Hi Marta, schools that have outgrown our little buggy keep asking what comes next. I'd like a three-wheeled programmable robot car for the catalogue. It steers with its front wheel like a tricycle, and its camera and distance sensor look where it's about to go. It should follow 20 mm black tape, notice side branches and show coloured signals. Pupils build it from a kit with hand tools, without glue or soldering, and take it apart again at the end of term. Plan on 400 a year.

It has to carry a Raspberry Pi 3 B (85 x 56 mm, four holes on 58 x 49) with the USB ports in reach, and charge from the 12.6 V charger we already sell, the one for three lithium cells in series with a 5.5 x 2.1 plug. I want five hours of running, half a metre a second on the flat, a 1 in 10 ramp, and a U-turn within a 650 mm wide lane. With its leads plugged in it must fit our storage tray, 330 x 180 x 190 mm, and weigh under 900 g. It'll only be used indoors, but kids will drive it flat out into a wall, and it has to survive that. One switch must stop everything that moves.

Parts should cost us no more than about 110 euros without the computer. We're a small teaching-kit workshop: there's no money for moulds on this one, and one part-timer packs all the kits.

---

## What the classroom asks of it

I measure x rearward from the rear axle and z up from the floor. The loads start from a mass of 754 g, so a weight of 7.4 N.

- **U-turn.** With a 177.5 mm wheelbase and the fork raked 20°, 45° of lock gives a radius of 177.5 / (tan 45° × cos 20°) = 189 mm at the rear axle's middle. Over the outer rod's front eye the car needs a 555 mm lane. With 35° it would need about 705 mm, which fails.
- **Ramp.** 7.4 N × 0.1 plus about 0.2 N of rolling drag, on a 33.5 mm wheel radius, is 16 N mm for each of two driven wheels.
- **Steering at a standstill.** The tyre's contact lies 29 × sin 20° = 9.9 mm off the steering axis. With half the weight on the front wheel, which is more than it carries, and friction of 0.8, that takes 3.7 × 0.8 × 9.9 = 29 N mm.
- **Wall.** Top speed is 0.70 m/s. If tyre, fork and neck together give 5.6 mm, the peak is 0.754 × 0.70² / 0.0056 = 66 N. The give is an assumption, so this load needs a test.

## Choices that shape the car

| Question | Option | Verdict |
|---|---|---|
| Drive | One motor on a solid rear axle | Loses: at full lock the outer wheel must turn 2.1 times as fast as the inner |
| | Two gear motors | Chosen |
| Steering and looking | Servo directly on the fork | Loses: the wall puts 4,500 N mm on a 4.9 mm servo shaft, about 390 MPa |
| | One servo for the fork, one for the head | Loses: a second servo to buy and keep in step |
| | One servo under the head, rods to the fork | Chosen |
| Battery | Behind the deck | Loses: its 160 g, 104 mm further back, takes 94 g off the steered wheel |
| | Under the deck, between the motors | Chosen |
| Neck | One folded channel | Loses: sides almost 60 mm deep and 16 mm apart leave a brake's punch no room |
| | Two flat plates on spacers | Chosen |

## A deck wrapped round motors and cells

The flanges are 102 mm apart inside. Two 18.7 mm gearboxes leave 64.6 mm, so a 60 mm wide holder for three cells fits with 2.3 mm each side. The cells in it reach down to z 36.8, and the motors' inner shaft ends reach 36.2.

The deck and both flanges are one folded sheet of 2 mm aluminium, about 37 cm³ or 99 g. The same sheet in steel weighs 290 g and would take the car to about 977 g, over the limit.

A 50 mm wide tongue carries the neck. In the wall case it bends under 66 × 30 = 1,980 N mm. Beside the cable slot 30 mm of width remains, which gives 1,980 / (30 × 2² / 6) = 99 MPa. The alloy yields near 190 MPa.

## One servo for wheel and head

The servo sits on the fork's rake, 57.5 mm behind the fork axis. Its turntable carries the mast. Turntable and crossbar have arms of 32 mm, joined by two equal rods, so the head turns exactly as far as the wheel.

One rod would do the steering, but at a stall of 200 N mm, with the wheel straight, it would pull the servo's output sideways with 200 / 32 = 6.3 N. Two rods push and pull with 3.1 N each and leave no net side force. That matters because the servo's own bearings are all that hold the head.

The servo is rated at 100 N mm against the 29 needed.

## A fork pivot that takes the wall

The fork turns in a 2 mm plate trapped between the neck plates. A stem drops an 11 mm spigot through it into the fork. The stem's shoulder above the plate and the fork's rim below it locate the fork lengthwise.

The wall bends this joint with 4,500 N mm. If the spigot took it all, its section modulus of 110 mm³ would give 41 MPa. Shoulder and rim take a share, and I estimate 21 MPa. PLA bears some 45 MPa along its layers and less across them, so the stem is printed lying down. Neither figure counts the sharp corner under the shoulder, so the spigot isn't shown to hold: it needs a radius there, and the plate's hole a countersink to clear it.

## Drive and supply

Each 48:1 gear motor is rated at 40 N mm and stalls at 80, against 16 on the ramp. At 200 rpm a 67 mm tyre runs 0.70 m/s unloaded and about 0.56 m/s on the ramp.

The charger fixes three cells in series, 11.1 V. One 5 V converter feeds the computer and sensors, another the motors and servo. A stalled motor then can't pull down the computer's supply, and the switch cuts the whole drive rail. With everything stalled the drives draw 2 × 1.1 + 0.7 = 2.9 A from a 5 A converter, and at a reversal while steering 2 × 1.8 + 0.7 = 4.3 A.

Running draws about 1.35 A at 5 V. At 87 % efficiency that is 0.7 A from the cells, and 3.5 Ah / 0.7 A = 5 h. That leaves out the servo: even 0.05 A for it gives 3.5 / 0.725 = 4.8 h. A computer busy throughout takes 1.3 A instead of 0.7, which leaves 3.5 / 1.04 = 3.4 h.

## Pieces for 400 kits without moulds

| Pieces | Material | Process | What it asks of the shape |
|---|---|---|---|
| Chassis | 5052-H32, 2 mm | Laser, two bends, anodise | Both flanges fold down, 2 mm inside radius |
| Neck plates, floor, pivot plate, crossbar, turntable | 6061-T6, 2 mm | Laser, anodise; two holes in the floor drilled | Flat; tabs and slots locate the neck's pieces |
| Fork, stem, servo seat, mast | PLA | Filament printing | Fork, stem and mast lie down, so layers follow the load |
| Link rods | 304 wire, 3 mm | Cut, threaded | 30 mm long |
| Four circuit boards | FR4 | Etched, placed, soldered | Delivered populated |

The cost aim decides for bought wheels: the gear motor's stock wheel at the rear and a 58 mm luggage wheel on two 608 bearings in front. Servo, ball links, spacers, holder, camera and connectors are bought too.

## Leads past a turning head

The lamp and ultrasonic leads hang in loops from the head to the expansion board, so they follow 45° each way. The camera lead drops behind the mast and runs rearward to a USB port. The battery and line-sensor leads rise through a 20 x 8 slot in the tongue, which passes a six-way plug. Spare servo lead winds round a deck standoff.

## Building it in class

1. Standoffs, motors, holder and rear wheels go on the chassis.
2. The front wheel goes in the fork. The neck closes round floor and pivot plate, then stem and fork join through the pivot.
3. The neck slides onto the tongue, and two screws from above hold it.
4. Servo, turntable, crossbar, head and rods follow.
5. The line board comes after the rods, because it would bar the driver from their rear screws.
6. The expansion board and computer go on as one stack, and the leads plug in, except the battery's, which go into a screw terminal.
7. The cells go in last, so that no loose battery lead is live.

Four screws release that stack once its leads are off. The cells come out first, from below.

## Check against the brief

| Target | Verdict |
|---|---|
| Tray 330 x 180 x 190 | Met: about 295 with the camera lead's loop, 163 wide, 169 high at the head's worst angle |
| Under 900 g | Met by calculation: 786 g piece by piece, 4 % above the 754 g that the loads start from |
| Five hours | Missed: 4.8 h calculated, 3.4 h with the computer busy, no reserve; to be tested |
| 0.5 m/s, 1 in 10 ramp | Met by calculation: 0.70 m/s unloaded, 16 of 40 N mm |
| U-turn in 650 | Met: 555 |
| Head looks where the car steers | Met: 1:1 |
| 20 mm tape and branches | To be tested: inner probes 7.2 apart, outer ones 62 apart |
| Coloured signals | Met: two RGB lamps |
| Computer and charger | Computer met: holes on 58 x 49, USB rearward. Charger missed: its plug fits the 5.5 x 2.1 socket, but the cells aren't balanced |
| Wall at full speed | Missed off-centre; to be tested |
| One switch stops all motion | Not shown: the circuit feeds every drive through one slide switch, but that isn't in the model yet. Its place in reach has to be settled, then tested on the first boards |
| Hand tools, no glue or solder | Met for the pupils: screws and plugs. The self-adhesive heat sinks count as glue, so we must fit them before packing; we order the leads ready soldered and crimped, and press in the floor's two threaded standoffs and the front wheel's bearings before packing; rear wheels push on with about 60 N. How many rebuilds the tapping screws' threads in the PLA bear is to be tested |
| 110 euros | Not costed; flat laser parts, prints and stock wheels serve it, but the parts list must be priced before release |
| One part-timer packs 400 kits | Not shown: packing one kit, with the pressing and the heat sinks, has to be timed |

These weak spots remain:

- The plastic pivot has play, which lets the front tyre move about 1.2 mm each way.
- The neck plates have only 1.9 mm of metal above the rear end of the pivot slot. Its stress has to be worked out before release, and the plates made deeper there if it's too high. The wall test must watch it.
- The wheels have no encoders, so distance is only estimated.
- The line probes stand 11.5 mm above the floor, which is far for their kind. If they miss the tape, longer line standoffs must lower them.

Three more matters are open and hold up the release; the model that follows has neither the balancing nor the servo saver:

1. The charging circuit doesn't balance the cells; each relies on its own protection board. If one fails, a cell can overcharge and burn, so the expansion board must balance all three and stop the charge when any is full, over two more leads from the holder. The circuit, the leads' way up to the board and a plug that can't be mistaken for a motor's have to be worked out.
2. Nothing but the servo limits the steering, so an off-centre knock reaches its gears: 66 N just 4 mm off the axis is 66 × 4 × cos 20° = 248 N mm, past its stall. A sprung servo saver under the turntable must slip between 29 and 200 N mm; whether it holds the head steady is to be tested. Its spring and seat have to be worked out, since the horn takes up almost all of the 5.2 mm between servo and turntable.
3. Ask the buyer whether four hours would do, or 3.4 with a busy computer: thicker cells, 3 × 21.7 mm, don't fit between the motors.

design.py (build123d, millimetres) builds the pieces and their assembly, and ends with product, the parts list, where each made piece names the folder of its shop programs. Its other words: bodies: what moves as one, the first standing still; joins: how the copies of a body hold; joints: a tree, each at 0 in the pose drawn; loops: pins that close a linkage; couples: gears, screws, belts and cables; rolls: how it runs on the floor; cables: drawn only; order: each copy with the way it comes from, and how far; show: about six seconds of the product at work; along: threaded on before the wire is fixed; yearly: how many are made in a year; spec: the ratings, loads, sizes and flows of such a product; drives: what moves each axis; unit: two parts of one bought reducer or screw. Part 1 of 3:

FILE: design.py
"""Three-wheeled teaching robot: two driven rear wheels and a raked fork that one servo steers together with the sensor mast."""
import functools
import math

from build123d import *

# x runs rearward from the rear axle, y to the robot's right, z up from the floor.

# ---------------------------------------------------------------- general
PLATE, PCB, WASHER = 2, 1.6, 0.5
BENT_ALLOY, FLAT_ALLOY = "aluminium 5052-H32", "aluminium 6061-T6"
PLAY = 0.2  # tabs in slots
NIB_R, NIB_CRUSH = 1.5, 0.04  # two nibs on the springy finger under each floor slot grip its tab
M3_CLEAR, BOARD_M3, BOARD_M25, SUNK_HEAD = 3.4, 3.2, 2.7, 6.72
SMALL_CLEAR, SMALL_CLOSE, SMALL_PILOT = 2.5, 2.3, 1.8  # for the 2.2 tapping screws
SEAM = 0.3  # where moulded cases part
PIN, XH_PITCH, PIN_SIDE, PLUG_GRIP = 2.54, 2.5, 0.64, 0.02
SIDES = (-1, 1)  # left, right
BOTTOM = (Align.CENTER, Align.CENTER, Align.MIN)

# ---------------------------------------------------------------- chassis
DECK_Z, DECK_FRONT, DECK_REAR, DECK_HALF, BEND_R = 60, -65, 45, 53, 2
UNDER_DECK = DECK_Z - PLATE
FLANGE_Z, SKIRT_Z, ARCH_X = 21, 48.5, -30
TONGUE_X, TONGUE_HALF, TONGUE_R = -104, 25, 10
WIRE_SLOT_X, WIRE_SLOT = -66, (20, 8)  # passes a six-way plug
LEAF = [(1, 27, 0.8), (19, 26.5, 6), (32.5, 36.8, 0.8), (24, 42, 4), (9, 35, 10)]  # window in the deck
SPARE_HOLES = [(-1, 9 * s) for s in SIDES]
HUB_HOLE, NUB_HOLE, HOOK_X, HOOK_WINDOW = 14, 4.5, 33, (4, 7)
DECK_POSTS = [(x, 38 * s) for x in (-54, 36) for s in SIDES]
SERVO_POSTS = [(-98, 16 * s) for s in SIDES]
NECK_BOLTS = [(-98.5, 0), (-89.5, 0)]
POST = 16

# ---------------------------------------------------------------- rear drive: TT gear motor, shaft 5.4 with flats 3.7
AXLE_Z, WHEEL_Y = 33.5, 68.3  # the rim passes the motor screws at 1.1
GEARBOX_Y, GEARBOX_W, GEARBOX_H, GEARBOX_X = DECK_HALF - PLATE, 18.7, 22.4, (-11.5, 25.5)
MOTOR_BOLT_X, MOTOR_BOLT_PITCH = 20.5, 17.5
SHAFT_D, SHAFT_FLATS, SHAFT_OUT = 5.4, 3.7, 9
MODULE, LAYSHAFT_X = 0.5, 11.25
PINION, CROWN, CROWN_PINION, SECOND, SMALL, LARGE = 8, 24, 9, 36, 15, 30  # teeth, 48:1 in all
MOTOR_Z, CAN_END = -GEARBOX_W / 2, 45
TYRE_R, TYRE_HALF, TREAD_PITCHES, TREAD_DEPTH, GROOVE, GROOVE_PITCH = AXLE_Z, 13, 26, 0.8, 0.8, 2.8
RIM_R, RIM_HALF, RIM_BACK, BEAD_R, BEAD_Z, LIP_Z = 26, 12.5, -12, 24.5, 10.8, 11.1
SPOKES, HUB_END, PUSH_FIT, TYRE_STRETCH = 5, -16, 0.02, 1.035  # a wheel goes on with about 60 N
WEB_TOP = [(20.5, 8.6), (17, 10), (9, 10.6)]
WEB_UNDER = [(9, 8.2), (17, 7.6), (20.5, 6.2)]

# ---------------------------------------------------------------- battery
CELL_D, CELL_L, CELL_PITCH, CELL_Z = 18.4, 68.5, 19.4, 46  # 18650, lengthened by its protection board
HOLDER_X, HOLDER, HOLDER_FLOOR, HOLDER_END = -21, (76, 60, 20.5), 2, 1.5
HOLDER_SCREWS = [(HOLDER_X, CELL_PITCH * s) for s in SIDES]
HOLDER_WALL, HOLDER_CURL = 1.3, 42  # the side walls curl so many degrees round the outer cells

# ---------------------------------------------------------------- steering: u lies rearward of the fork axis, w runs up it from the axle
RAKE, WHEELBASE, FRONT_R, LOCK = 20, 177.5, 29, 45
STEER = Location((-WHEELBASE, 0, FRONT_R), (0, RAKE, 0))
SERVO_U, ARM, BAR_W, BAR_R, SHORT_POST = 57.5, 32, 91.5, 4, 12
BALL_H, BALL_D, EYE_REACH, ROD_D, ROD_L, ROD_THREAD = 5, 5.8, 24, 3, 30, 11
BALL_W = BAR_W - SHORT_POST - BALL_H / 2
PIVOT_W, PIVOT_TAB, PIVOT_END = 72.5, (-11, 9.5), 2.5
SPIGOT_D, SPIGOT_END, SPIGOT_FLAT, SIDE_PLAY, END_PLAY = 11, 57.5, 4.2, 0.25, 0.15
PEG_D, PEG_TIP, PEG_L, STEM_PEGS = 2.5, 2, 1.8, [(0, 4.3 * s) for s in SIDES]  # tapered: the screws draw the crossbar down onto them, which clocks it without play
FORK_DEPTH, FORK_IN, FORK_LEG, CROWN_W, ARCH_W, SOCKET_D = 14.4, 10.6, 4.5, 57, 46, 15.4
FORK_SCREWS, STEM_SCREWS, STEM_D, STEM_FLATS = (60.5, 66), (-3, 3), 15, 12.4
AXLE_D, AXLE_THREAD, AXLE_HEAD = 8, 6, 13
FRONT_HALF, CORE_HUB_R, CORE_R, CORE_WEB = 9.5, 16, 24, 2
BEARING_D, BEARING_W = 22, 7  # 608
SEAT_D, SEAT_LEAD = BEARING_D - 0.08, 0.4
SPACER_D, SPACER_BORE, SPACER_L, SPACER_EDGE = 11, 8.2, 2 * (FRONT_HALF - BEARING_W), 0.4

# ---------------------------------------------------------------- neck
NECK_HALF, NECK_Z, NECK_REAR, FINGER_X = POST / 2, 49, -71, -79.5
CLINCH_D, CLINCH_L = 4.2, 6  # self-clinching M3 standoffs that reach from the floor up to the tongue
FLOOR_Z, FLOOR_TAB, FLOOR_HALF, FLOOR_END = UNDER_DECK - CLINCH_L, (-115.5, -80.5), 13.5, 2.2
NECK_POSTS = [(-138.7, 90), (-121.3, 56.4), (-75.3, 53)]
NOSE_U, NOSE_W = -16.5, (68.5, 78)
SEAT_X, SEAT_Z, WING, WING_HALF = -110, DECK_Z + POST, 3, 22.5

# ---------------------------------------------------------------- servo: 9 g size, lugs 28 apart
LUG_W, LUG, LUG_PITCH, SERVO_BODY, SERVO_OFFSET = 76, 2.5, 28, (22.8, 12.2), -5.4
LUG_HOLES = [SERVO_OFFSET + s * LUG_PITCH / 2 for s in SIDES]
SERVO_DROP, SERVO_TOP, SPLINE_TOP, HORN_SCREWS = 16.5, 10.3, 13.9, (-10, 10)
LEAD_ROOT, LEAD_Z, SERVO_WIRES = 1.1, 3 - SERVO_DROP, (-1.6, 0, 1.6)  # the lead stands so far off the case's rear end
SEAT_GAP = 0.75  # at each end of the case: held against the front wall, the servo takes its lead down past the rear one

# ---------------------------------------------------------------- mast and head
MAST = Location((-92.2, 0, 123), (0, 6, 0))  # on the front face, at the lens
MAST_HALF, PANEL_HALF, PANEL, FOOT_TOP, FOOT_DEPTH, FOOT_SEAT = 16.7, 14, 3.5, -22.3, 8.5, 2.5
LENS_D, CAMERA_HOLES, CAMERA_X, CAMERA_PCB = 14, 12, 10, 1.2
LEDGE_Z, LEDGE, LEDGE_REAR = 142.4, 2.6, -76
HEAD_POSTS = [(-81, 13 * s) for s in SIDES]
SONAR_Z = LEDGE_Z + PCB + SHORT_POST
HEAD_TAIL = [(-77, 17.2, 1), (-77, 8, 1), (-70, 8, 1)]
HEAD_HOLE, HEAD_SOCKET_X = (-88, 7), -77.3
LEDGE_NOTCH, PANEL_BEVEL = (4.4, 12), 2.2  # the notch takes the tails of the lamp board's socket
LAMP_X, LAMP_Y, CAN_X, CAN_Y, CAN_D, CAN_L, MESH_R = -102, 18.4, -104, 15.6, 16, 11.5, 5.9

# ---------------------------------------------------------------- line board
LINE_POSTS, LINE_DROP = [(-111.5, 10 * s) for s in SIDES], 28
LINE_Z, LINE_X, LINE_HALF = FLOOR_Z - LINE_DROP - PCB, (-129.5, -111.5), 35
PROBES = [(-124, y) for y in (-31, -3.6, 3.6, 31)]
TRIMMERS = [(-124, y) for y in (-24.5, -10.5, 10.5, 24.5)]
LINE_SOCKET_X, PROBE_STAND = -107.8, 3.9

# ---------------------------------------------------------------- expansion board and computer (Raspberry Pi: 85 x 56, holes 58 x 49)
MAIN_Z, MAIN_X, MAIN_HALF = DECK_Z + POST, (-58, 40), 49
MAIN_TOP, PI_POST = MAIN_Z + PCB, 20
PI = Location((-34.5, -34, MAIN_TOP + PI_POST))
PI_HOLES = [(x, y) for x in (3.5, 61.5) for y in (3.5, 52.5)]
PI_POSTS = [(PI.position.X + x, PI.position.Y + y) for x, y in PI_HOLES]
PI_HEADER, PI_USB, PI_CHIPS = (32.5, 52.5), (29, 47), [(27, 31), (57, 34)]
FRONT_ROW_X, LAMP_PORT_Y, LINE_PORT_Y, SPARE_PORT_Y = -50.4, 10.5, -8.5, (-25, 24.5)
SECOND_ROW_X, SONAR_PORT_Y, SPARE_TOP_Y = -45.5, 10.5, (-3.5, -17.5)
MOTOR_PORT_X, MOTOR_PORT_Y = (18.5, 27.5), 41
JACK_AT, TERMINAL_AT = (-44.2, 49.5), (-34, 44.5)
JACK_LEGS, JACK_SLOT = [(0, -13.5, 0), (0, -7.5, 0), (-4.7, -10.5, 90)], (3, 1)  # DC-005 socket: centre pin, sleeve and switch leg, with the angle of each blade
JACK_HOLES = [(JACK_AT[0] + x, JACK_AT[1] + y, angle) for x, y, angle in JACK_LEGS]
BOX_HEADER_AT, SERVO_HEADER_AT, SERVO_PORTS, RADIO_AT = (-2, 27.5), (-24.5, -43.5), 6, (33, 12)
SHIELD_ROWS, SHIELD_TAIL, TAIL_HOLE = [(-13.3, -36.3, 10), (-0.6, 14, 10), (11.3, -36.3, 8)], 6.5, 1  # middle and ways of the stacking sockets for other controllers
SHIELD_PINS = [[(x + PIN * (k - (ways - 1) / 2), y) for k in range(ways)] for x, y, ways in SHIELD_ROWS]
RIBBON_WAYS, RIBBON_T, RIBBON_WEB, IDC_H, IDC_SLOT = 40, 0.9, 0.8, 10.5, 7.5
RIBBON_W = RIBBON_WAYS * PIN / 2


def steered(u, y, w):
    """A point of the steering frame, in the product's."""
    return tuple((STEER * Pos(u, y, w)).position)


def polar(r, degrees):
    return r * math.cos(math.radians(degrees)), r * math.sin(math.radians(degrees))


def both_sides(half):
    """The corners of an outline that is symmetric about y = 0."""
    return half + [(x, -y, *r) for x, y, *r in reversed(half) if y]


def outline(corners):
    """A sketch through corners (x, y) or (x, y, radius)."""
    with BuildSketch() as sketch:
        Polygon(*[c[:2] for c in corners], align=None)
        for x, y, *radius in corners:
            if radius:
                fillet(sketch.vertices().sort_by_distance((x, y, 0))[0], radius[0])
    return sketch.sketch


def band(middle, thickness):
    """The section of a bent strip, from the corners (x, y, radius) of its middle line."""
    spots = [Vector(*c[:2]) for c in middle]
    normals = [Vector(0, 0, 1).cross(b - a).normalized() for a, b in zip(spots, spots[1:])]
    sides = [[], []]
    for spot, corner, before, after in zip(spots, middle, normals[:1] + normals, normals + normals[-1:]):
        for side, off in zip(sides, (thickness / 2, -thickness / 2)):
            x, y, _ = spot + (before + after) * off / (1 + before.dot(after))
            side.append((x, y, *(r - off * math.copysign(1, before.cross(after).Z) for r in corner[2:])))
    return outline(sides[0] + sides[1][::-1])


def drilled(corners, *holes):
    """That outline, less holes (diameter, places)."""
    with BuildSketch() as sketch:
        add(outline(corners))
        for d, places in holes:
            with Locations(*places):
                Circle(d / 2, mode=Mode.SUBTRACT)
    return sketch.sketch


def flat(sketch, thickness):
    with BuildPart() as part:
        extrude(sketch, thickness, dir=(0, 0, 1))
    return part.part


def turned(corners):
    """A body of revolution about z from corners (r, z)."""
    with BuildPart() as part:
        with BuildSketch(Plane.XZ):
            add(outline(corners))
        revolve(axis=Axis.Z)
    return part.part


def block(x0, x1, y0, y1, z0, z1):
    return Solid.make_box(x1 - x0, y1 - y0, z1 - z0, Plane((x0, y0, z0)))


# ================================================================ aluminium plates
def deck_sketch():
    """The level part of the chassis, between its two bends."""
    edge = DECK_HALF - PLATE - BEND_R
    half = [(TONGUE_X, TONGUE_HALF, TONGUE_R), (DECK_FRONT, TONGUE_HALF, 3), (DECK_FRONT, edge), (DECK_REAR, edge)]
    with BuildSketch() as sketch:
        add(drilled(both_sides(half), (M3_CLEAR, DECK_POSTS + SERVO_POSTS + NECK_BOLTS + HOLDER_SCREWS + SPARE_HOLES)))
        with Locations((WIRE_SLOT_X, 0)):
            SlotOverall(*WIRE_SLOT, rotation=90, mode=Mode.SUBTRACT)
        for side in SIDES:
            add(outline([(x, y * side, r) for x, y, r in LEAF]), mode=Mode.SUBTRACT)
    return sketch.sketch


def flange_sketch():
    """A flange below its bend, in x and z."""
    top = UNDER_DECK - BEND_R
    corners = [(DECK_FRONT, top), (DECK_FRONT, SKIRT_Z, 2), (ARCH_X - 2, SKIRT_Z - 2, 22), (ARCH_X, FLANGE_Z, 2), (DECK_REAR, FLANGE_Z, 8), (DECK_REAR, top)]
    bolts = [(MOTOR_BOLT_X, AXLE_Z + s * MOTOR_BOLT_PITCH / 2) for s in SIDES]
    with BuildSketch() as sketch:
        add(drilled(corners, (HUB_HOLE, [(0, AXLE_Z)]), (NUB_HOLE, [(LAYSHAFT_X, AXLE_Z)]), (M3_CLEAR, bolts)))
        with Locations((HOOK_X, AXLE_Z)):
            RectangleRounded(*HOOK_WINDOW, 1, mode=Mode.SUBTRACT)
    return sketch.sketch


def make_chassis():
    edge, centre = DECK_HALF - PLATE - BEND_R, UNDER_DECK - BEND_R
    with BuildPart() as part:
        with BuildSketch(Plane.XY.offset(UNDER_DECK)):
            add(deck_sketch())
        extrude(amount=PLATE)
        with BuildSketch(Plane.YZ.offset(DECK_FRONT)):
            with Locations((edge, centre)):
                Circle(BEND_R + PLATE)
                Circle(BEND_R, mode=Mode.SUBTRACT)
                Rectangle(BEND_R + PLATE, BEND_R + PLATE, align=Align.MIN, mode=Mode.INTERSECT)
            mirror(about=Plane.YZ)
        extrude(amount=DECK_REAR - DECK_FRONT)
        with BuildSketch(Plane.XZ.offset(GEARBOX_Y), Plane.XZ.offset(-DECK_HALF)):
            add(flange_sketch())
        extrude(amount=PLATE)
    return part.part


def make_neck_plate():
    nose_low, nose_high = (steered(NOSE_U, 0, w)[::2] for w in NOSE_W)
    throat = steered(11.5, 0, NOSE_W[0])[::2]
    notch_front, notch_rear, notch_top = FLOOR_TAB[0] - PLAY, LINE_POSTS[0][0] + 3.7, FLOOR_Z + PLATE + 3.2
    slot_end, slot_low, slot_high = FLOOR_TAB[1] + PLAY, FLOOR_Z - PLAY, FLOOR_Z + PLATE
    nibs = [(x, FLOOR_Z + NIB_CRUSH - NIB_R) for x in (notch_rear + 4, slot_end - 4)]
    corners = [
        (*nose_high, 3), (*nose_low, 3), (*throat, 12), (-123, NECK_Z, 9),
        (notch_front, NECK_Z, 0.5), (notch_front, notch_top, 2), (notch_rear, notch_top, 2.5),  # room for the line board's screws
        (notch_rear, slot_high), (slot_end, slot_high), (slot_end, slot_low), (notch_rear, slot_low),  # slot for the floor
        (notch_rear, NECK_Z, 0.5), (NECK_REAR, NECK_Z, 3), (NECK_REAR, UNDER_DECK, 3),
        (TONGUE_X - PLAY, UNDER_DECK), (TONGUE_X - PLAY, DECK_Z + PLAY), (FINGER_X, DECK_Z + PLAY, 2),  # slot for the tongue
        (FINGER_X, 68.3, 2.5), (-96.5, SEAT_Z - PLAY, 3), (SEAT_X - PLAY, SEAT_Z - PLAY), (SEAT_X - PLAY, 83.5, 1),
    ]
    with BuildPart() as part:
        with BuildSketch():
            add(drilled(corners, (M3_CLEAR, NECK_POSTS)))
            with Locations(Location(steered(sum(PIVOT_TAB) / 2, 0, PIVOT_W + (PLATE - PLAY) / 2)[::2], -RAKE)):
                Rectangle(PIVOT_TAB[1] - PIVOT_TAB[0] + PLAY, PLATE + PLAY, mode=Mode.SUBTRACT)
            with Locations(*nibs):  # they hold the floor's tab up against the top of its slot
                Circle(NIB_R)
        extrude(amount=PLATE)
    return part.part


def tabbed(tab, end, inner, half):
    """Corners of a plate that lies between the neck plates, with a tab through each."""
    return both_sides([(tab[0] - end, inner, 1), (tab[0], inner), (tab[0], half, 1), (tab[1], half, 1), (tab[1], inner), (tab[1] + end, inner, 1)])


def floor_sketch():
    return drilled(tabbed(FLOOR_TAB, FLOOR_END, NECK_HALF - PLAY / 2, FLOOR_HALF), (M3_CLEAR, LINE_POSTS))


def make_neck_floor():
    with BuildPart() as part:
        extrude(floor_sketch(), PLATE, dir=(0, 0, 1))
        with Locations(*NECK_BOLTS):
            Hole(CLINCH_D / 2)
    return part.part


def make_pivot_plate():
    """As wide at its shoulders as the standoffs are long, so that the neck's screws clamp it."""
    return flat(drilled(tabbed(PIVOT_TAB, PIVOT_END, NECK_HALF, NECK_HALF + PLATE), (SPIGOT_D + SIDE_PLAY, [(0, 0)])), PLATE)


def bar_corners(front, rear):
    """A steering arm, widened in the middle to a front and a rear lobe."""
    end, r = ARM + BAR_R, BAR_R - 0.5
    return both_sides([(-front, 0, 7), (-BAR_R, 14, 8), (-BAR_R, end, r), (BAR_R, end, r), (BAR_R, 14, 8), (rear, 0, 7)])


def make_crossbar():
    holes = (M3_CLEAR, [(0, ARM * s) for s in SIDES]), (SMALL_CLOSE, [(u, 0) for u in STEM_SCREWS]), (PEG_D, STEM_PEGS)
    return flat(drilled(bar_corners(13, 9), *holes), PLATE)


def make_turntable():
    holes = (M3_CLEAR, [(0, ARM * s) for s in SIDES]), (SMALL_CLOSE, [(0, y) for y in HORN_SCREWS]), (5.5, [(0, 0)])
    return flat(drilled(bar_corners(13, 12), *holes), PLATE)


# ================================================================ steering rod
def make_link_rod():
    with BuildPart() as part:
        Cylinder(ROD_D / 2, ROD_L, align=BOTTOM)  # M3 at both ends
        chamfer(part.edges().filter_by(GeomType.CIRCLE), 0.3)
    return part.part


# ================================================================ printed pieces
def spigot_sketch(play):
    """The stem's spigot: it turns in the pivot plate, and its flat keys it to the fork."""
    with BuildSketch() as sketch:
        Circle(SPIGOT_D / 2 + play)
        with Locations((-SPIGOT_FLAT - play, 0)):
            Rectangle(SPIGOT_D, SPIGOT_D, align=(Align.MAX, Align.CENTER), mode=Mode.SUBTRACT)
    return sketch.sketch


def make_fork():
    r, outer, top = FORK_DEPTH / 2, FORK_IN + FORK_LEG, PIVOT_W - END_PLAY / 2
    with BuildPart() as part:
        with BuildSketch(Plane.YZ):
            add(outline([(-outer, 0), (-FORK_IN, 0), (-FORK_IN, ARCH_W, 8), (FORK_IN, ARCH_W, 8), (FORK_IN, 0), (outer, 0), (outer, CROWN_W, 13), (-outer, CROWN_W, 13)]))
        extrude(amount=r, both=True)
        with BuildSketch(Plane.XZ.offset(FORK_IN), Plane.XZ.offset(-outer)):
            Circle(r)
        extrude(amount=FORK_LEG)
        with BuildSketch(Plane.XY.offset(CROWN_W - 4)):
            Circle(SOCKET_D / 2)
            Rectangle(FORK_DEPTH, SOCKET_D, mode=Mode.INTERSECT)
        extrude(amount=top - CROWN_W + 4)
        for side in SIDES:  # collars that bear on the bearings' inner rings
            with Locations(Location((0, side * FORK_IN, 0), (side * 90, 0, 0))):
                Cone(6.8, 5.7, FORK_IN - FRONT_HALF, align=BOTTOM)
        with BuildSketch(Plane.XY.offset(top)):
            add(spigot_sketch(PLAY / 2))
        extrude(amount=SPIGOT_END - 0.5 - top, mode=Mode.SUBTRACT)  # the spigot stays off the floor, and the two screws set the end play
        chamfer(part.faces().sort_by(Axis.Z)[-1].inner_wires()[0].edges(), 0.3)
        with Locations(Plane.XZ):
            Cylinder(AXLE_D / 2 + 0.15, 2 * outer, mode=Mode.SUBTRACT)
        with BuildSketch(Plane.YZ):
            with Locations(*[(0, w) for w in FORK_SCREWS]):
                Circle(SMALL_CLOSE / 2)
        extrude(amount=-r, mode=Mode.SUBTRACT)
    return part.part


def make_stem():
    shoulder = PIVOT_W + PLATE + END_PLAY / 2
    with BuildPart() as part:
        with BuildSketch(Plane.XY.offset(shoulder)):
            Circle(STEM_D / 2)
            Rectangle(STEM_FLATS, STEM_FLATS, mode=Mode.INTERSECT)
        extrude(amount=BAR_W - shoulder)
        with BuildSketch(Plane.XY.offset(SPIGOT_END)):
            add(spigot_sketch(0))
        extrude(amount=shoulder - SPIGOT_END)
        with Locations(*[(u, y, BAR_W) for u, y in STEM_PEGS]):
            Cone(PEG_D / 2, PEG_TIP / 2, PEG_L, align=BOTTOM)
        chamfer(part.edges().group_by(Axis.Z)[0], 0.8)  # lead-in
        with Locations(*[(u, 0, BAR_W) for u in STEM_SCREWS]):
            Hole(SMALL_PILOT / 2, 9)
        with Locations(*[Location((-SPIGOT_FLAT, 0, w), (0, -90, 0)) for w in FORK_SCREWS]):
            Hole(SMALL_PILOT / 2, 7.5)
    return part.part


def make_servo_seat():
    lugs = Plane(STEER * Pos(SERVO_U, 0, LUG_W))
    rear, wall = -87, NECK_HALF + PLATE + 0.5
    with BuildPart() as part:
        with BuildSketch(Plane.XY.offset(SEAT_Z)):  # wings, cut away at the rear to clear the rods at full lock
            add(outline(both_sides([(SEAT_X, wall), (-108, WING_HALF, 1), (-100.5, WING_HALF, 1), (-94.5, 18.2, 2), (rear, wall)])))
        extrude(amount=WING)
        add(block(SEAT_X, rear, -wall, wall, SEAT_Z, SEAT_Z + 10))
        split(bisect_by=lugs, keep=Keep.BOTTOM)
        with BuildSketch(lugs):  # frame between the neck plates
            with Locations((SERVO_OFFSET, 0)):
                RectangleRounded(LUG_PITCH + 7, 2 * (NECK_HALF - PLAY), 1.5)
        extrude(amount=-7)
        with BuildSketch(lugs):
            with Locations((SERVO_OFFSET, 0)):
                Rectangle(SERVO_BODY[0] + 2 * SEAT_GAP, SERVO_BODY[1] + 2 * PLAY)
            with Locations(*[(u, 0) for u in LUG_HOLES]):
                Circle(SMALL_PILOT / 2)
        extrude(amount=-15, mode=Mode.SUBTRACT)
        with BuildSketch(Plane(lugs * Pos(SERVO_OFFSET, 0) * Rot(0, 90, 0))):  # lead-in along both sides
            with Locations(*[(0, s * (SERVO_BODY[1] / 2 + PLAY)) for s in SIDES]):
                RegularPolygon(0.4, 4)
        extrude(amount=SERVO_BODY[0] / 2 + SEAT_GAP, both=True, mode=Mode.SUBTRACT)
        with Locations(*[(x, y, SEAT_Z + WING) for x, y in SERVO_POSTS]):
            Hole(M3_CLEAR / 2, WING)
    return part.part


def make_mast():
    level, table = Plane(MAST.inverse() * Pos(0, 0, LEDGE_Z)), Plane(MAST.inverse() * STEER * Pos(SERVO_U, 0, BAR_W + PLATE))
    low, neck, high, end = -28, 17, 21, ARM + BAR_R
    with BuildPart() as part:
        add(block(0, PANEL, -PANEL_HALF, PANEL_HALF, low, high))
        chamfer(part.edges().filter_by(Axis.Z).group_by(Axis.X)[0], PANEL_BEVEL)  # the camera's holes break through these bevels
        add(block(0, PANEL, -PANEL_HALF, PANEL_HALF, neck, high))
        with BuildSketch(Plane.XZ.offset(PANEL_HALF), Plane.XZ.offset(-MAST_HALF)):  # side ribs
            Polygon((PANEL_BEVEL, low), (FOOT_DEPTH, low), (7, 5), (PANEL, neck), (PANEL, high), (0, high), (0, neck), (PANEL_BEVEL, CAMERA_HOLES + 2), align=None)
        extrude(amount=MAST_HALF - PANEL_HALF)
        add(block(0, FOOT_DEPTH, -end, end, low, FOOT_TOP))
        with BuildSketch(level):
            with Locations((LEDGE_REAR, 0)):
                Rectangle(13, 2 * MAST_HALF, align=(Align.MAX, Align.CENTER))
        extrude(amount=-LEDGE)
        split(bisect_by=level, keep=Keep.BOTTOM)
        split(bisect_by=table, keep=Keep.TOP)
        with BuildSketch(Plane.YZ.offset(PANEL)):  # bosses for the camera board
            with Locations(*[(CAMERA_HOLES * s, -CAMERA_HOLES) for s in SIDES]):
                Circle(2.4)
        extrude(amount=CAMERA_X - PANEL)
        with BuildSketch(Plane.YZ):
            Circle(LENS_D / 2 + 0.15)
            with GridLocations(2 * CAMERA_HOLES, 2 * CAMERA_HOLES, 2, 2):
                Circle(SMALL_PILOT / 2)
        extrude(amount=CAMERA_X, mode=Mode.SUBTRACT)
        with BuildSketch(level):
            with Locations(*HEAD_POSTS):
                Circle(M3_CLEAR / 2)
            with Locations((HEAD_SOCKET_X, 0)):
                RectangleRounded(*LEDGE_NOTCH, 0.8)
        extrude(amount=-LEDGE, mode=Mode.SUBTRACT)
        with Locations(table):
            with Locations(*[(0, ARM * s, FOOT_SEAT + 3) for s in SIDES]):
                CounterBoreHole(M3_CLEAR / 2, 3, 3, FOOT_SEAT + 3)
            with Locations(*[(0, y) for y in HORN_SCREWS]):  # room for the horn screws' heads
                Cylinder(2.4, 2.1, align=BOTTOM, mode=Mode.SUBTRACT)
    return part.part


# ================================================================ bought: wheels (the stock wheel of the TT gear motor, and a luggage wheel for 608 bearings)
def shaft_sketch(under=0):
    with BuildSketch() as sketch:
        Circle((SHAFT_D - under) / 2)
        Rectangle(SHAFT_D, SHAFT_FLATS - under, mode=Mode.INTERSECT)
    return sketch.sketch


def make_rim():
    floor = GEARBOX_Y + SHAFT_OUT - WHEEL_Y
    barrel = [(22.5, 6.2, 0.8), (22.9, RIM_BACK), (RIM_R, RIM_BACK), (RIM_R, -LIP_Z), (BEAD_R, -BEAD_Z), (BEAD_R, BEAD_Z), (RIM_R, LIP_Z), (RIM_R, RIM_HALF, 0.6)]
    steps = [(24.4, RIM_HALF, 0.4), (24, 11.3), (22.6, 11.1, 0.4), (22.2, 9.4)]
    cap = [(8.5, 11.5, 0.6), (5.2, 11.7), (4.8, RIM_HALF, 0.5), (0, RIM_HALF)]
    hub = [(0, 10.2), (1.5, 10.2, 0.6), (1.7, floor), (0, floor), (0, HUB_END), (4.3, HUB_END), (4.5, 9.6, 0.8), (7.8, 9.5, 0.8)]
    with BuildPart() as part:
        add(turned(barrel + steps + WEB_TOP + cap + hub + WEB_UNDER))
        with BuildSketch(Plane.XY.offset(HUB_END)):  # socket for the gear motor's shaft
            add(shaft_sketch(PUSH_FIT))
        extrude(amount=floor - HUB_END, mode=Mode.SUBTRACT)
        chamfer(part.faces().sort_by(Axis.Z)[0].inner_wires()[0].edges(), 0.4)
        with BuildSketch(mode=Mode.PRIVATE) as window:
            with BuildLine():
                Polyline(polar(20.4, -28), (9.4, 0), polar(20.4, 28))
                ThreePointArc(polar(20.4, 28), (20.4, 0), polar(20.4, -28))
            make_face()
            fillet(window.vertices().sort_by(Axis.X)[0], 3.5)
            fillet(window.vertices().group_by(Axis.X)[-1], 0.6)
        with BuildSketch():
            with PolarLocations(0, SPOKES, 180 / SPOKES):
                add(window.sketch)
        extrude(amount=RIM_HALF, mode=Mode.SUBTRACT)
        with Locations((0, 0, 10.9)):  # dimples on the spokes, mock wheel nuts on the cap
            with PolarLocations(13.5, SPOKES):
                Sphere(1.1, mode=Mode.SUBTRACT)
            with PolarLocations(6.8, SPOKES, 180 / SPOKES):
                Cone(1.1, 0.8, 1.5, align=BOTTOM)
    return part.part


TYRE_HOLLOW = [(BEAD_R - 2, 8.1), (27, 8.6, 1), (28, 10.3, 1), (30.6, 9.8, 1.4)]


@functools.cache
def make_tyre():
    bead, lip = BEAD_R / TYRE_STRETCH, RIM_R + 0.1  # stretched over the rim's lips, it springs onto the bed between them
    half = [(bead, BEAD_Z), (BEAD_R, BEAD_Z), (lip, LIP_Z + 0.02), (lip, 12.3), (28.5, TYRE_HALF, 5), (TYRE_R - 0.6, 12.4, 3), (TYRE_R, 5.6)]
    hook = [(-3, 10), (-3, 5.6), (-1.7, 4.3), (2.2, 4.3), (2.2, 5.4), (-1.1, 5.4), (-1.8, 6.1), (-1.8, 8.9), (1, 8.9), (1, 10)]
    with BuildPart() as pitch:  # the cross grooves of one pitch: between the blocks, hooks beside them, notches in the shoulders
        with BuildSketch(Plane.YZ.offset(TYRE_R - TREAD_DEPTH)):
            with Locations(*[(2 * s, GROOVE_PITCH / 2 * s) for s in SIDES]):
                Rectangle(GROOVE, GROOVE_PITCH)
        extrude(amount=2)
        for s in SIDES:
            with BuildSketch(Plane.YZ.offset(TYRE_R - TREAD_DEPTH - 0.3)):
                Polygon(*[(y * s, z * s) for y, z in hook], align=None)
            extrude(amount=2)
            with BuildSketch(Plane.YZ.offset(TYRE_R - 1.9)):
                with Locations((0, 12.2 * s)), GridLocations(2.55, 0, 3, 1):
                    Rectangle(GROOVE, 3)
            extrude(amount=2)
    with BuildPart() as part:
        with BuildSketch(Plane.XZ.rotated((0, 0, 180 / TREAD_PITCHES))):
            add(outline(both_sides(half)))
            with Locations((TYRE_R, 0)), GridLocations(0, GROOVE_PITCH, 1, 3):
                Rectangle(2 * TREAD_DEPTH + 0.2, GROOVE, mode=Mode.SUBTRACT)
            with Locations(*[(29.3, TYRE_HALF * s) for s in SIDES]):  # a ring on each side wall
                Rectangle(0.5, 0.8, mode=Mode.SUBTRACT)
            add(outline(both_sides(TYRE_HOLLOW)), mode=Mode.SUBTRACT)
        revolve(axis=Axis.Z)
        with PolarLocations(0, TREAD_PITCHES):
            add(pitch.part, mode=Mode.SUBTRACT)
    return part.part


@functools.cache
def make_wheel_core():
    seat, shoulder = SEAT_D / 2, FRONT_HALF - BEARING_W
    guide = SPACER_D / 2 + PLAY  # a web between the bearings keeps the spacer on the axis
    half = [(guide, 0), (guide, 1.2), (guide + 0.6, 1.8), (9.6, 1.8), (9.6, shoulder), (seat, shoulder), (seat, FRONT_HALF - SEAT_LEAD), (seat + SEAT_LEAD, FRONT_HALF), (CORE_HUB_R - 0.3, FRONT_HALF), (CORE_HUB_R, CORE_WEB, 0.8), (22, CORE_WEB, 0.4), (22.2, 2.8), (CORE_R - 0.2, 2.8), (CORE_R, 0)]
    with BuildPart() as part:
        add(turned(both_sides(half)))
        with BuildSketch():  # windows that key the tread
            with PolarLocations(20, 12):
                RectangleRounded(3, 5.6, 1)
        extrude(amount=CORE_WEB, both=True, mode=Mode.SUBTRACT)
        for s in SIDES:  # windows between the spokes
            with BuildSketch():
                with PolarLocations(13.2, 8, 10):
                    SlotOverall(7, 1.6, rotation=90)
            extrude(amount=FRONT_HALF * s, taper=-1, mode=Mode.SUBTRACT)
    return part.part


def tread_body():
    side = [(CORE_HUB_R - 0.5, 9.1), (19, 9.3), (23, 8), (27, 4.7)]
    with BuildPart() as part:
        with BuildSketch(Plane.XZ):
            with BuildLine():
                Spline(*side, (FRONT_R, 0), *[(r, -z) for r, z in reversed(side)])
                Line(side[0], (side[0][0], -side[0][1]))
            make_face()
            with Locations((FRONT_R, 0)):  # the trimmed seam
                Rectangle(0.2, 0.3, mode=Mode.SUBTRACT)
        revolve(axis=Axis.Z)
    return part.part


def make_wheel_tread():
    with BuildPart() as part:
        add(tread_body())
        add(make_wheel_core(), mode=Mode.SUBTRACT)
    return part.part


def make_bearing_spacer():
    with BuildPart() as part:
        Cylinder(SPACER_D / 2, SPACER_L, align=BOTTOM)
        Hole(SPACER_BORE / 2)
        chamfer(part.edges().filter_by(GeomType.CIRCLE), SPACER_EDGE)
    return part.part


# ================================================================ bare circuit boards
def make_expansion_board():
    corners = both_sides([(MAIN_X[0], MAIN_HALF, 3), (MAIN_X[1], MAIN_HALF, 3)])
    with BuildPart() as part:
        with BuildSketch():
            add(drilled(corners, (BOARD_M3, DECK_POSTS), (BOARD_M25, PI_POSTS), (TAIL_HOLE, sum(SHIELD_PINS, []))))
            with Locations(*[Location((x, y), angle) for x, y, angle in JACK_HOLES]):  # plated slots for the charging jack
                SlotOverall(*JACK_SLOT, mode=Mode.SUBTRACT)
        extrude(amount=PCB, dir=(0, 0, 1))
    return part.part


def make_line_board():
    half = [(LINE_X[0], LINE_HALF, 1.5), (LINE_X[1], LINE_HALF, 1.5), (LINE_X[1], 17, 1), (-107.5, 13, 1), (-107.5, 10.2, 1), (-100.5, 10.2, 1)]
    return flat(drilled(both_sides(half), (BOARD_M3, LINE_POSTS)), PCB)


def head_board(front):
    return flat(drilled(both_sides(front + HEAD_TAIL), (BOARD_M3, HEAD_POSTS), (HEAD_HOLE[1], [(HEAD_HOLE[0], 0)])), PCB)


def make_lamp_board():
    near, far = LAMP_Y - 3.2, LAMP_Y + 3.2
    notch = [(-110.5, near, 0.5), (LAMP_X + 0.5, near, 1), (LAMP_X + 0.5, far, 1), (-108, far, 0.5)]
    return head_board([(-98, 0, 16), (-110.5, 12, 1), *notch, (-111, 28, 1), (-99, 27, 3), (-91, 19.5, 4)])


def make_sonar_board():
    near, far = CAN_Y - CAN_D / 2 - 0.2, CAN_Y + CAN_D / 2 + 0.2
    notch = [(-108, near, 1), (CAN_X + 0.8, near, 0.6), (CAN_X + 0.8, far, 0.6), (-108, far, 1)]
    return head_board([*notch, (-108, 27, 1), (-101, 27, 2), (-92, 19, 4)])


# ================================================================ bought: fasteners and bearings
def cross_recess(span, depth):
    """A driver's cross, sunk from z = 0."""
    with BuildPart() as part:
        with BuildSketch(Plane.XZ, Plane.YZ):
            Polygon((-span / 2, 0), (-span / 8, -depth), (span / 8, -depth), (span / 2, 0), align=None)
        extrude(amount=span / 9, both=True)
    return part.part


@functools.cache
def pan_screw(d, length):
    head, high = {2.2: (4.2, 1.83), 2.5: (5, 2.1), 3: (5.6, 2.4)}[d]
    tip, lead = (0.2, 1.76) if d == 2.2 else (0.38 * d, 0.12 * d)
    with BuildPart() as part:
        add(turned([(0, -length), (tip, -length), (d / 2, lead - length), (d / 2, 0), (head / 2, 0), (head / 2, high, 0.56 * high), (0, high)]))
        add(Pos(0, 0, high) * cross_recess(0.58 * head, 0.65 * high), mode=Mode.SUBTRACT)
    return part.part


def make_button_screw():
    with BuildPart() as part:
        add(turned([(0, -30), (1.2, -30), (1.5, -29.7), (1.5, 0), (2.85, 0), (2.85, 0.5), (2.4, 1.2, 2), (1.4, 1.65), (0, 1.65)]))
        with BuildSketch(Plane.XY.offset(1.65)):
            RegularPolygon(1, 6, major_radius=False)
        extrude(amount=-1.1, mode=Mode.SUBTRACT)
    return part.part


def make_sunk_screw():
    with BuildPart() as part:
        add(turned([(0, -10), (1.2, -10), (1.5, -9.7), (1.5, 1.5 - SUNK_HEAD / 2), (SUNK_HEAD / 2, 0), (0, 0)]))
        with BuildSketch():
            RegularPolygon(1, 6, major_radius=False)
        extrude(amount=-1.3, mode=Mode.SUBTRACT)
    return part.part


def hexagon(flats, length, bore):
    with BuildPart() as part:
        with BuildSketch():
            RegularPolygon(flats / 2, 6, major_radius=False, rotation=30)
            Circle(bore / 2, mode=Mode.SUBTRACT)
        extrude(amount=length)
    return part.part


def make_nut():
    with BuildPart() as part:
        add(hexagon(5.5, 2.4, 3))
        add(turned([(0, 0), (2.7, 0), (3.3, 0.4), (3.3, 2), (2.7, 2.4), (0, 2.4)]), mode=Mode.INTERSECT)
    return part.part


def make_lock_nut():
    with BuildPart() as part:
        add(make_nut())
        add(turned([(1.5, 2.4), (2.6, 2.4), (2.6, 3.4), (2.2, 4), (1.5, 4)]))
    return part.part


def ring(bore, outside, high):
    return turned([(bore / 2, 0), (outside / 2, 0), (outside / 2, high), (bore / 2, high)])


def make_washer():
    """Three lugs in its bore grip the thread, so that it stays on its screw."""
    with BuildPart() as part:
        add(ring(3.3, 7, WASHER))
        with PolarLocations(1.48, 3):
            Box(0.5, 0.8, WASHER, align=(Align.MIN, Align.CENTER, Align.MIN))
    return part.part


def make_bearing_outer():
    r, w = BEARING_D / 2, BEARING_W
    return turned([(6.3, 0.3), (9.6, 0.3), (9.6, 0), (r, 0, 0.3), (r, w, 0.3), (9.6, w), (9.6, w - 0.3), (6.3, w - 0.3)])


def axle_half(corners):
    """One half of the two-piece axle: its head stands on z = 0."""
    with BuildPart() as part:
        add(turned([(0, 2.4), (3, 2.4, 6), (AXLE_HEAD / 2, 1.2, 0.8), (AXLE_HEAD / 2, 0), *corners]))
        add(Pos(0, 0, 2.4) * cross_recess(6, 2), mode=Mode.SUBTRACT)
    return part.part


AXLE_L, AXLE_SCREW_L = 2 * (FORK_IN + FORK_LEG) - 0.7, 10


def make_axle_barrel():
    r, bore = AXLE_D / 2 - 0.015, AXLE_THREAD / 2
    return axle_half([(r, 0), (r, 0.4 - AXLE_L), (r - 0.4, -AXLE_L), (bore, -AXLE_L), (bore, 13 - AXLE_L), (0, 14 - AXLE_L)])


def make_axle_screw():
    r = AXLE_THREAD / 2
    return axle_half([(r, 0), (r, 0.6 - AXLE_SCREW_L), (r - 0.6, -AXLE_SCREW_L), (0, -AXLE_SCREW_L)])


def make_ball():
    with BuildPart() as part:
        Sphere(BALL_D / 2)
        Cylinder(2.1, BALL_H)
        Box(BALL_D, BALL_D, BALL_H, mode=Mode.INTERSECT)
        with Locations((0, 0, BALL_H / 2 - 0.6)):
            Cylinder(2.7, 0.6, align=BOTTOM)
        Hole(1.53)
    return part.part


def make_ball_eye():
    with BuildPart() as part:
        Cylinder(4.6, 3)
        fillet(part.edges().filter_by(GeomType.CIRCLE), 0.6)
        with BuildSketch(Plane.YZ.offset(3.2)):
            Ellipse(2.6, 1.3)
        with BuildSketch(Plane.YZ.offset(11)):
            Ellipse(2.8, 2.75)
        loft()
        with BuildSketch(Plane.YZ.offset(11)):
            Circle(2.85)
        extrude(amount=6)
        with BuildSketch(Plane.YZ.offset(17)):
            RegularPolygon(2.9, 6, major_radius=False, rotation=30)
        extrude(amount=EYE_REACH - 17)
        Sphere(BALL_D / 2 + 0.03, mode=Mode.SUBTRACT)
        with Locations(Plane.YZ.offset(EYE_REACH)):
            Hole(ROD_D / 2, 11)
    return part.part


# ================================================================ bought: gear motor (z along its shaft, from the face on the flange)
def gear_sketch(teeth, phase=0):
    """Involute teeth, thinned for backlash; one points along phase."""
    pitch = MODULE * teeth / 2
    base, root, tip = pitch * math.cos(math.radians(20)), pitch - 1.3 * MODULE, pitch + 0.85 * MODULE
    involute = lambda r: math.tan(a := math.acos(min(base / r, 1))) - a
    half = lambda r: math.degrees((math.pi * MODULE / 4 - 0.08) / pitch + involute(pitch) - involute(r))
    with BuildSketch() as sketch:
        with BuildLine():
            for k in range(teeth):
                a = phase + 360 * k / teeth
                for s in SIDES:
                    ThreePointArc(*[polar(r, a + s * half(r)) for r in (root, pitch, tip)])
                Line(polar(tip, a - half(tip)), polar(tip, a + half(tip)))
                Line(polar(root, a + half(root)), polar(root, a + 360 / teeth - half(root)))
        make_face()
    return sketch.sketch


def can_sketch(inset=0):
    """The section of a 130 motor, 20 across and 15 over its flats."""
    with BuildSketch() as sketch:
        Circle(10 - inset)
        Rectangle(22, 15 - 2 * inset, mode=Mode.INTERSECT)
    return sketch.sketch


def across_motor(x):
    return Plane((x, 0, MOTOR_Z), x_dir=(0, 1, 0), z_dir=(1, 0, 0))


def make_gearbox():
    front, rear, half, wall = *GEARBOX_X, GEARBOX_H / 2, 1.3
    with BuildPart() as part:
        extrude(outline(both_sides([(front, half, 5), (rear, half)])), GEARBOX_W, dir=(0, 0, -1))
        with BuildSketch(Plane.XY.offset(MOTOR_Z)):  # seam between the case's halves
            Rectangle(4 * rear, 4 * half)
            add(outline(both_sides([(front + SEAM, half - SEAM, 5 - SEAM), (rear, half - SEAM)])), mode=Mode.SUBTRACT)
        extrude(amount=SEAM / 2, both=True, mode=Mode.SUBTRACT)
        with BuildSketch(across_motor(rear)):  # cradle of the motor
            add(can_sketch(-1))
        extrude(amount=11)
        with Locations((LAYSHAFT_X, 0)):
            Cylinder(2, 1.8, align=BOTTOM)
        with BuildSketch(Plane.XY.offset(-wall)):
            add(outline(both_sides([(front + wall, half - wall, 4), (15, half - wall), (20.5, 3.5), (22, 3.5)])))
        extrude(amount=2 * wall - GEARBOX_W, mode=Mode.SUBTRACT)
        with BuildSketch(across_motor(rear)):
            add(can_sketch())
        extrude(amount=11, mode=Mode.SUBTRACT)
        with Locations(across_motor(rear)):
            Hole(3, 4)
        Hole(SHAFT_D / 2 + 0.05)
        with Locations(*[(MOTOR_BOLT_X, s * MOTOR_BOLT_PITCH / 2) for s in SIDES]):
            Hole(1.55)
        with Locations((LAYSHAFT_X, 0, -0.3)):
            Hole(1, GEARBOX_W - 0.8)
    return part.part


def make_gear_pin():
    return turned([(0, -0.3), (1, -0.3), (1, 0.5 - GEARBOX_W), (0, 0.5 - GEARBOX_W)])


def make_motor_can():
    rear = GEARBOX_X[1]
    with BuildPart() as part:
        with BuildSketch(across_motor(rear)):
            add(can_sketch())
        extrude(amount=CAN_END - rear)
        with Locations(across_motor(rear - 1.6)):
            Cylinder(3, 1.6, align=BOTTOM)
        with Locations(across_motor(CAN_END)):
            CounterBoreHole(1.03, 6.8, CAN_END - rear - 1, CAN_END - rear + 2)  # bore between the magnets
    return part.part


def make_motor_cap():
    with BuildPart() as part:
        with BuildSketch(across_motor(CAN_END)):
            add(can_sketch())
        extrude(amount=5)
        fillet(part.faces().sort_by(Axis.X)[-1].edges(), 1)
        with Locations(across_motor(CAN_END + 5)):
            Cylinder(5, 2, align=BOTTOM)
        with Locations(Plane(across_motor(CAN_END).origin, z_dir=(-1, 0, 0))):
            CounterBoreHole(1.03, 4, 3.5, 7)
    return part.part


def make_motor_rotor():
    with BuildPart() as part:
        with BuildSketch(across_motor(16)):
            add(gear_sketch(PINION, -90))
        extrude(amount=3)
        with Locations(across_motor(19)):
            Cylinder(1, CAN_END + 7.5 - 19, align=BOTTOM)
        with BuildSketch(across_motor(GEARBOX_X[1] + 3)):  # three poles
            Circle(6.4)
            with PolarLocations(5.4, 3):
                Rectangle(4, 1.6, mode=Mode.SUBTRACT)
        extrude(amount=12)
        with Locations(across_motor(CAN_END - 2)):  # commutator
            Cylinder(2, 5.3, align=BOTTOM)
    return part.part


def cluster(bore, *stages):
    """Gears (teeth, phase, z0, z1) on one hub; with no teeth, a collar."""
    with BuildPart() as part:
        for teeth, phase, z0, z1 in stages:
            with BuildSketch(Plane.XY.offset(z0)):
                add(gear_sketch(teeth, phase)) if teeth else Circle(bore / 2 + 0.6)
            extrude(amount=z1 - z0)
        Hole(bore / 2)
    return part.part


def make_crown_gear():
    r, root = MODULE * CROWN / 2, MOTOR_Z - MODULE * (PINION / 2 + 1.3)
    with BuildPart() as part:
        add(cluster(2.06, (0, 0, 1.4 - GEARBOX_W, root - 1.5), (CROWN_PINION, 0, root, -6.9)))
        add(Pos(0, 0, root - 1.5) * ring(2.06, 2 * r + 1.4, 1.5))
        with BuildSketch(Plane.YZ.offset(r - 0.4), mode=Mode.PRIVATE) as section:
            Polygon((-0.5, root), (0.5, root), (0.1, root + 1), (-0.1, root + 1), align=None)
        tooth = extrude(section.sketch, 1, dir=(1, 0, 0), mode=Mode.PRIVATE)
        with PolarLocations(0, CROWN, 180 / CROWN):
            add(tooth)
    return part.part


def make_second_gear():
    return cluster(4.06, (0, 0, 1.4 - GEARBOX_W, -10.4), (SECOND, 0, -10.4, -8.4), (SMALL, 0, -8.4, -4.7))


def make_third_gear():
    return cluster(2.06, (LARGE, 180 / LARGE, -6.8, -5), (SMALL, 0, -5, -1.4))

def make_output_shaft():
    inner = 0.9 - GEARBOX_W
    with BuildPart() as part:
        add(turned([(0, 0.5), (SHAFT_D / 2, 0.5), (SHAFT_D / 2, -4.6), (2, -4.6), (2, inner + 0.4), (SHAFT_D / 2, inner + 0.4), (SHAFT_D / 2, inner - 1.5), (0, inner - 1.5)]))
        with BuildSketch(Plane.XY.offset(-4.6)):
            add(gear_sketch(LARGE))
        extrude(amount=3.2)
        with BuildSketch(Plane.XY.offset(0.5), Plane.XY.offset(-GEARBOX_W - SHAFT_OUT + 0.5)):
            add(shaft_sketch())
        extrude(amount=SHAFT_OUT - 0.5)
        chamfer([e for k in (0, -1) for e in part.edges().group_by(Axis.Z)[k]], 0.3)
    return part.part


# ================================================================ bought: servo (z along its shaft, from under the lugs)
def spline_sketch():
    return outline([polar(2.45 if k % 2 else 2.2, 9 * k) for k in range(40)])


def make_servo_case():
    with BuildPart() as part:
        with Locations((SERVO_OFFSET, 0, -SERVO_DROP)):
            Box(*SERVO_BODY, SERVO_DROP + 6.3, align=BOTTOM)
        fillet(part.edges().filter_by(Axis.Z), 0.8)
        with BuildSketch(Plane.XY.offset(LEAD_Z + 1), Plane.XY.offset(-1.5)):  # seams of the three-part case
            with Locations((SERVO_OFFSET, 0)):
                Rectangle(*SERVO_BODY)
                RectangleRounded(*[size - 2 * SEAM for size in SERVO_BODY], 0.8 - SEAM, mode=Mode.SUBTRACT)
        extrude(amount=SEAM, mode=Mode.SUBTRACT)
        with Locations((SERVO_OFFSET + SERVO_BODY[0] / 2, 0, LEAD_Z)):  # root of the lead
            Box(2 * LEAD_ROOT, 4.4, 1.2)
        with BuildSketch():
            with Locations((SERVO_OFFSET, 0)):
                RectangleRounded(LUG_PITCH + 4.4, SERVO_BODY[1] - 0.2, 1)
            with Locations(*[(u, 0) for u in LUG_HOLES]):
                Circle(1.15, mode=Mode.SUBTRACT)
        extrude(amount=LUG)
        with BuildSketch():  # gear cover
            Circle(5.8)
            with Locations((-6, 0)):
                Circle(2.8)
        extrude(amount=SERVO_TOP)
        with Locations((0, 0, SERVO_TOP)):
            Hole(2.55, 6)
    return part.part


def make_servo_output():
    with BuildPart() as part:
        with Locations((0, 0, SERVO_TOP - 5.95)):
            Cylinder(2.5, 6.15, align=BOTTOM)
        with BuildSketch(Plane.XY.offset(SERVO_TOP + 0.2)):
            add(spline_sketch())
        extrude(amount=SPLINE_TOP - SERVO_TOP - 0.2)
        with Locations((0, 0, SPLINE_TOP)):
            Hole(1.25, 6)
    return part.part


HORN_TOP = BAR_W - LUG_W


def make_servo_horn():
    with BuildPart() as part:
        with BuildSketch(Plane.XY.offset(HORN_TOP)):
            add(outline(both_sides([(-3.4, 0, 8), (-2.2, 14.5, 2), (2.2, 14.5, 2), (3.4, 0, 8)])))
            with Locations(*[(0, y) for y in HORN_SCREWS]):
                Circle(0.85, mode=Mode.SUBTRACT)
        extrude(amount=-2.2)
        with Locations((0, 0, SERVO_TOP + 0.5)):
            Cylinder(3.6, HORN_TOP - SERVO_TOP - 0.5, align=BOTTOM)
        extrude(spline_sketch(), SPLINE_TOP, dir=(0, 0, 1), mode=Mode.SUBTRACT)
        with Locations((0, 0, HORN_TOP)):
            CounterBoreHole(1.35, 2.7, 0.5, 3)
    return part.part


# ================================================================ bought: battery (the holder hangs from z = 0)
CELL_DROP, BAY_HALF = CELL_Z - UNDER_DECK, HOLDER[0] / 2 - HOLDER_END
BAYS = [(CELL_PITCH, -1), (-CELL_PITCH, -1), (0, 1)]  # each cell's y, and the end at which its plus pole lies
STRIP_T, CONTACT, LIP = 0.3, 0.8, 0.8  # the plus contact's height, and how far a lip reaches past it along the cell's button
# Conical springs of 0.7 wire, 10 long when free, 2.3 N/mm: 15 N on these cells and 7 N on cells of 65; they nest flat under cells of 70
SPRING_WIRE, SPRING_R, SPRING_TURNS = 0.7, (4.5, 2.2), 3
SPRING_FITTED = 2 * BAY_HALF - CONTACT - CELL_L - STRIP_T


def make_cell():
    r = CELL_D / 2
    return turned([(0, 0), (r - 0.4, 0), (r, 0.5), (r, CELL_L - 1.7), (r - 0.4, CELL_L - 1.2), (3.3, CELL_L - 1.2), (3.3, CELL_L), (0, CELL_L)])


def make_holder():
    """The curled walls carry the outer cells, which the middle one keeps apart; each spring pushes its cell's button in behind a lip."""
    length, width, depth = HOLDER
    wall, r = (width - HOLDER_WALL) / 2, (width - HOLDER_WALL) / 2 - CELL_PITCH
    tangent = r * math.tan(math.radians(HOLDER_CURL / 2))
    down, inward = polar(tangent + 0.3, HOLDER_CURL)
    with BuildPart() as part:
        with BuildSketch(Plane.YZ):  # side walls
            for s in SIDES:
                add(band([(s * wall, 0), (s * wall, CELL_DROP - tangent, r), (s * (wall - inward), CELL_DROP - tangent - down)], HOLDER_WALL))
        extrude(amount=BAY_HALF, both=True)
        with BuildSketch(Plane.XZ):  # a scoop for the fingers, and a slit at each end
            add(outline([(-17, -depth), (17, -depth), (11, -15, 3), (-11, -15, 3)]))
            with Locations(*[(s * (BAY_HALF - 1), -depth) for s in SIDES]):
                Rectangle(2, 10)
        extrude(amount=width, both=True, mode=Mode.SUBTRACT)
        add(block(-length / 2, length / 2, -width / 2, width / 2, -HOLDER_FLOOR, 0))
        with BuildSketch(Plane.YZ.offset(-length / 2), Plane.YZ.offset(BAY_HALF)):  # end walls
            add(outline([(-width / 2, 0), (-width / 2, -depth, 5), (width / 2, -depth, 5), (width / 2, 0)]))
            with Locations((0, CELL_DROP)), GridLocations(CELL_PITCH, 0, 3, 1):
                Circle(1.2, mode=Mode.SUBTRACT)
            with Locations((0, CELL_DROP + 2)), GridLocations(CELL_PITCH, 0, 2, 1):
                Rectangle(1, 7, mode=Mode.SUBTRACT)
        extrude(amount=HOLDER_END)
        with Locations(*[(0, s * CELL_PITCH / 2, -HOLDER_FLOOR - 1.5) for s in SIDES]):  # ribs between the cells
            Box(2 * BAY_HALF, 1.2, 3)
        with BuildSketch(Plane.YZ.offset(-23), Plane.YZ.offset(21)):  # saddles
            Rectangle(width - 1, -CELL_DROP - CELL_D / 2 + 0.5, align=(Align.CENTER, Align.MAX))
            with Locations((0, CELL_DROP)), GridLocations(CELL_PITCH, 0, 3, 1):
                Circle(CELL_D / 2, mode=Mode.SUBTRACT)
        extrude(amount=2)
        for y, end in BAYS:  # lips under the buttons; they keep a reversed cell off the contact too
            with BuildSketch(Plane.YZ.offset(end * BAY_HALF)):
                with Locations((y, CELL_DROP - 2.3)):
                    Rectangle(8, 3, align=(Align.CENTER, Align.MAX))
                with Locations((y, CELL_DROP)):
                    Circle(3.35, mode=Mode.SUBTRACT)
            extrude(amount=-end * (CONTACT + LIP))
        with Locations(*[Location((0, y, -HOLDER_FLOOR), (180, 0, 0)) for _, y in HOLDER_SCREWS]):
            CounterSinkHole(BOARD_M3 / 2, SUNK_HEAD / 2, HOLDER_FLOOR, 90)
    return part.part


def contacts(*places):
    """Eyelets on one strip, rolled over outside the holder's end wall; z points at the cells."""
    outside = -HOLDER_END - 0.6
    with BuildPart() as part:
        add(block(-2, 2, min(places) - 5, max(places) + 5, 0, STRIP_T))
        with Locations(*[(0, y) for y in places]):
            add(turned([(0, -1), (0.9, -1), (0.9, outside), (2.4, outside), (2.4, -HOLDER_END), (1.2, -HOLDER_END), (1.2, 0), (1.7, 0), (1.7, CONTACT), (0, CONTACT)]))
        with BuildSketch(Plane.XY.offset(outside)):  # the rim splits into six petals
            with Locations(*[(0, y) for y in places]), PolarLocations(1.9, 6):
                Rectangle(1.2, 0.4)
        extrude(amount=0.6, mode=Mode.SUBTRACT)
    return part.part


def make_holder_spring():
    """As fitted, standing on its strip, and drawn 0.1 into the cell that it presses."""
    rise, steps = SPRING_FITTED + 0.1 - SPRING_WIRE, 12 * SPRING_TURNS
    coil_point = lambda t: (*polar(SPRING_R[0] + (SPRING_R[1] - SPRING_R[0]) * t, 90 + 360 * SPRING_TURNS * t), SPRING_WIRE / 2 + rise * t)
    with BuildPart() as part:
        with BuildLine() as path:
            Spline(*[coil_point(k / steps) for k in range(steps + 1)])
        with BuildSketch(Plane(path.line @ 0, z_dir=path.line % 0)):
            Circle(SPRING_WIRE / 2)
        sweep(is_frenet=True)
    return part.part


# ================================================================ bought: connectors (JST XH, 2.5 pitch; IDC and headers, 2.54 pitch)
XH_MOUTH, XH_DEPTH, XH_AXIS, XH_PROUD, XH_TALL = 7.6, 5.7, 3, 3.2, 7


def xh_row(ways):
    return [(k - (ways - 1) / 2) * XH_PITCH for k in range(ways)]


def xh_plug(ways, under=0):
    """It enters along -z; z = 0 is the socket's mouth."""
    half = xh_row(ways)[-1]
    with BuildPart() as part:
        add(block(under - 2.05, 2.05 - under, under - half - 1.6, half + 1.6 - under, -XH_DEPTH, XH_PROUD))
        add(block(-2.6, 2.05, -half - 2.3, half + 2.3, XH_PROUD - 1.2, XH_PROUD))
    return part.part


def xh_shroud(ways):
    half = xh_row(ways)[-1]
    with BuildPart() as part:
        add(block(-XH_AXIS + 0.1, XH_AXIS, -half - 2.45, half + 2.45, -XH_TALL, 0))
        add(xh_plug(ways, PLUG_GRIP), mode=Mode.SUBTRACT)
        with Locations(*[(-2.5, half * s, -1.5) for s in SIDES]):  # keyways
            Box(1.2, 1.2, 3, mode=Mode.SUBTRACT)
    return part.part


SIDE_MOUTH = Location((XH_MOUTH, 0, XH_AXIS), (0, 90, 0))
TOP_MOUTH = Pos(0, 0, XH_TALL)


def xh_side_socket(ways):
    """Its pins stand on the origin and its mouth faces +x."""
    with BuildPart() as part:
        add(SIDE_MOUTH * xh_shroud(ways))
        for y in xh_row(ways):
            add(block(-0.3, 0.6, y - 0.3, y + 0.3, 0, XH_AXIS + 0.3))
    return part.part


def xh_top_socket(ways):
    with BuildPart() as part:
        add(TOP_MOUTH * xh_shroud(ways))
    return part.part


def header_base(columns, rows):
    with BuildPart() as part:
        Box(columns * PIN, rows * PIN, 2.5, align=BOTTOM)
        with GridLocations(PIN, PIN, columns, rows):
            Box(PIN_SIDE - PLUG_GRIP, PIN_SIDE - PLUG_GRIP, 2.5, align=BOTTOM, mode=Mode.SUBTRACT)
    return part.part


def make_header_pin():
    with BuildPart() as part:
        Box(PIN_SIDE, PIN_SIDE, 8.5, align=BOTTOM)
    return part.part


def pin_header(columns, rows):
    with BuildPart() as part:
        add(header_base(columns, rows))
        with GridLocations(PIN, PIN, columns, rows):
            add(make_header_pin())
    return part.part
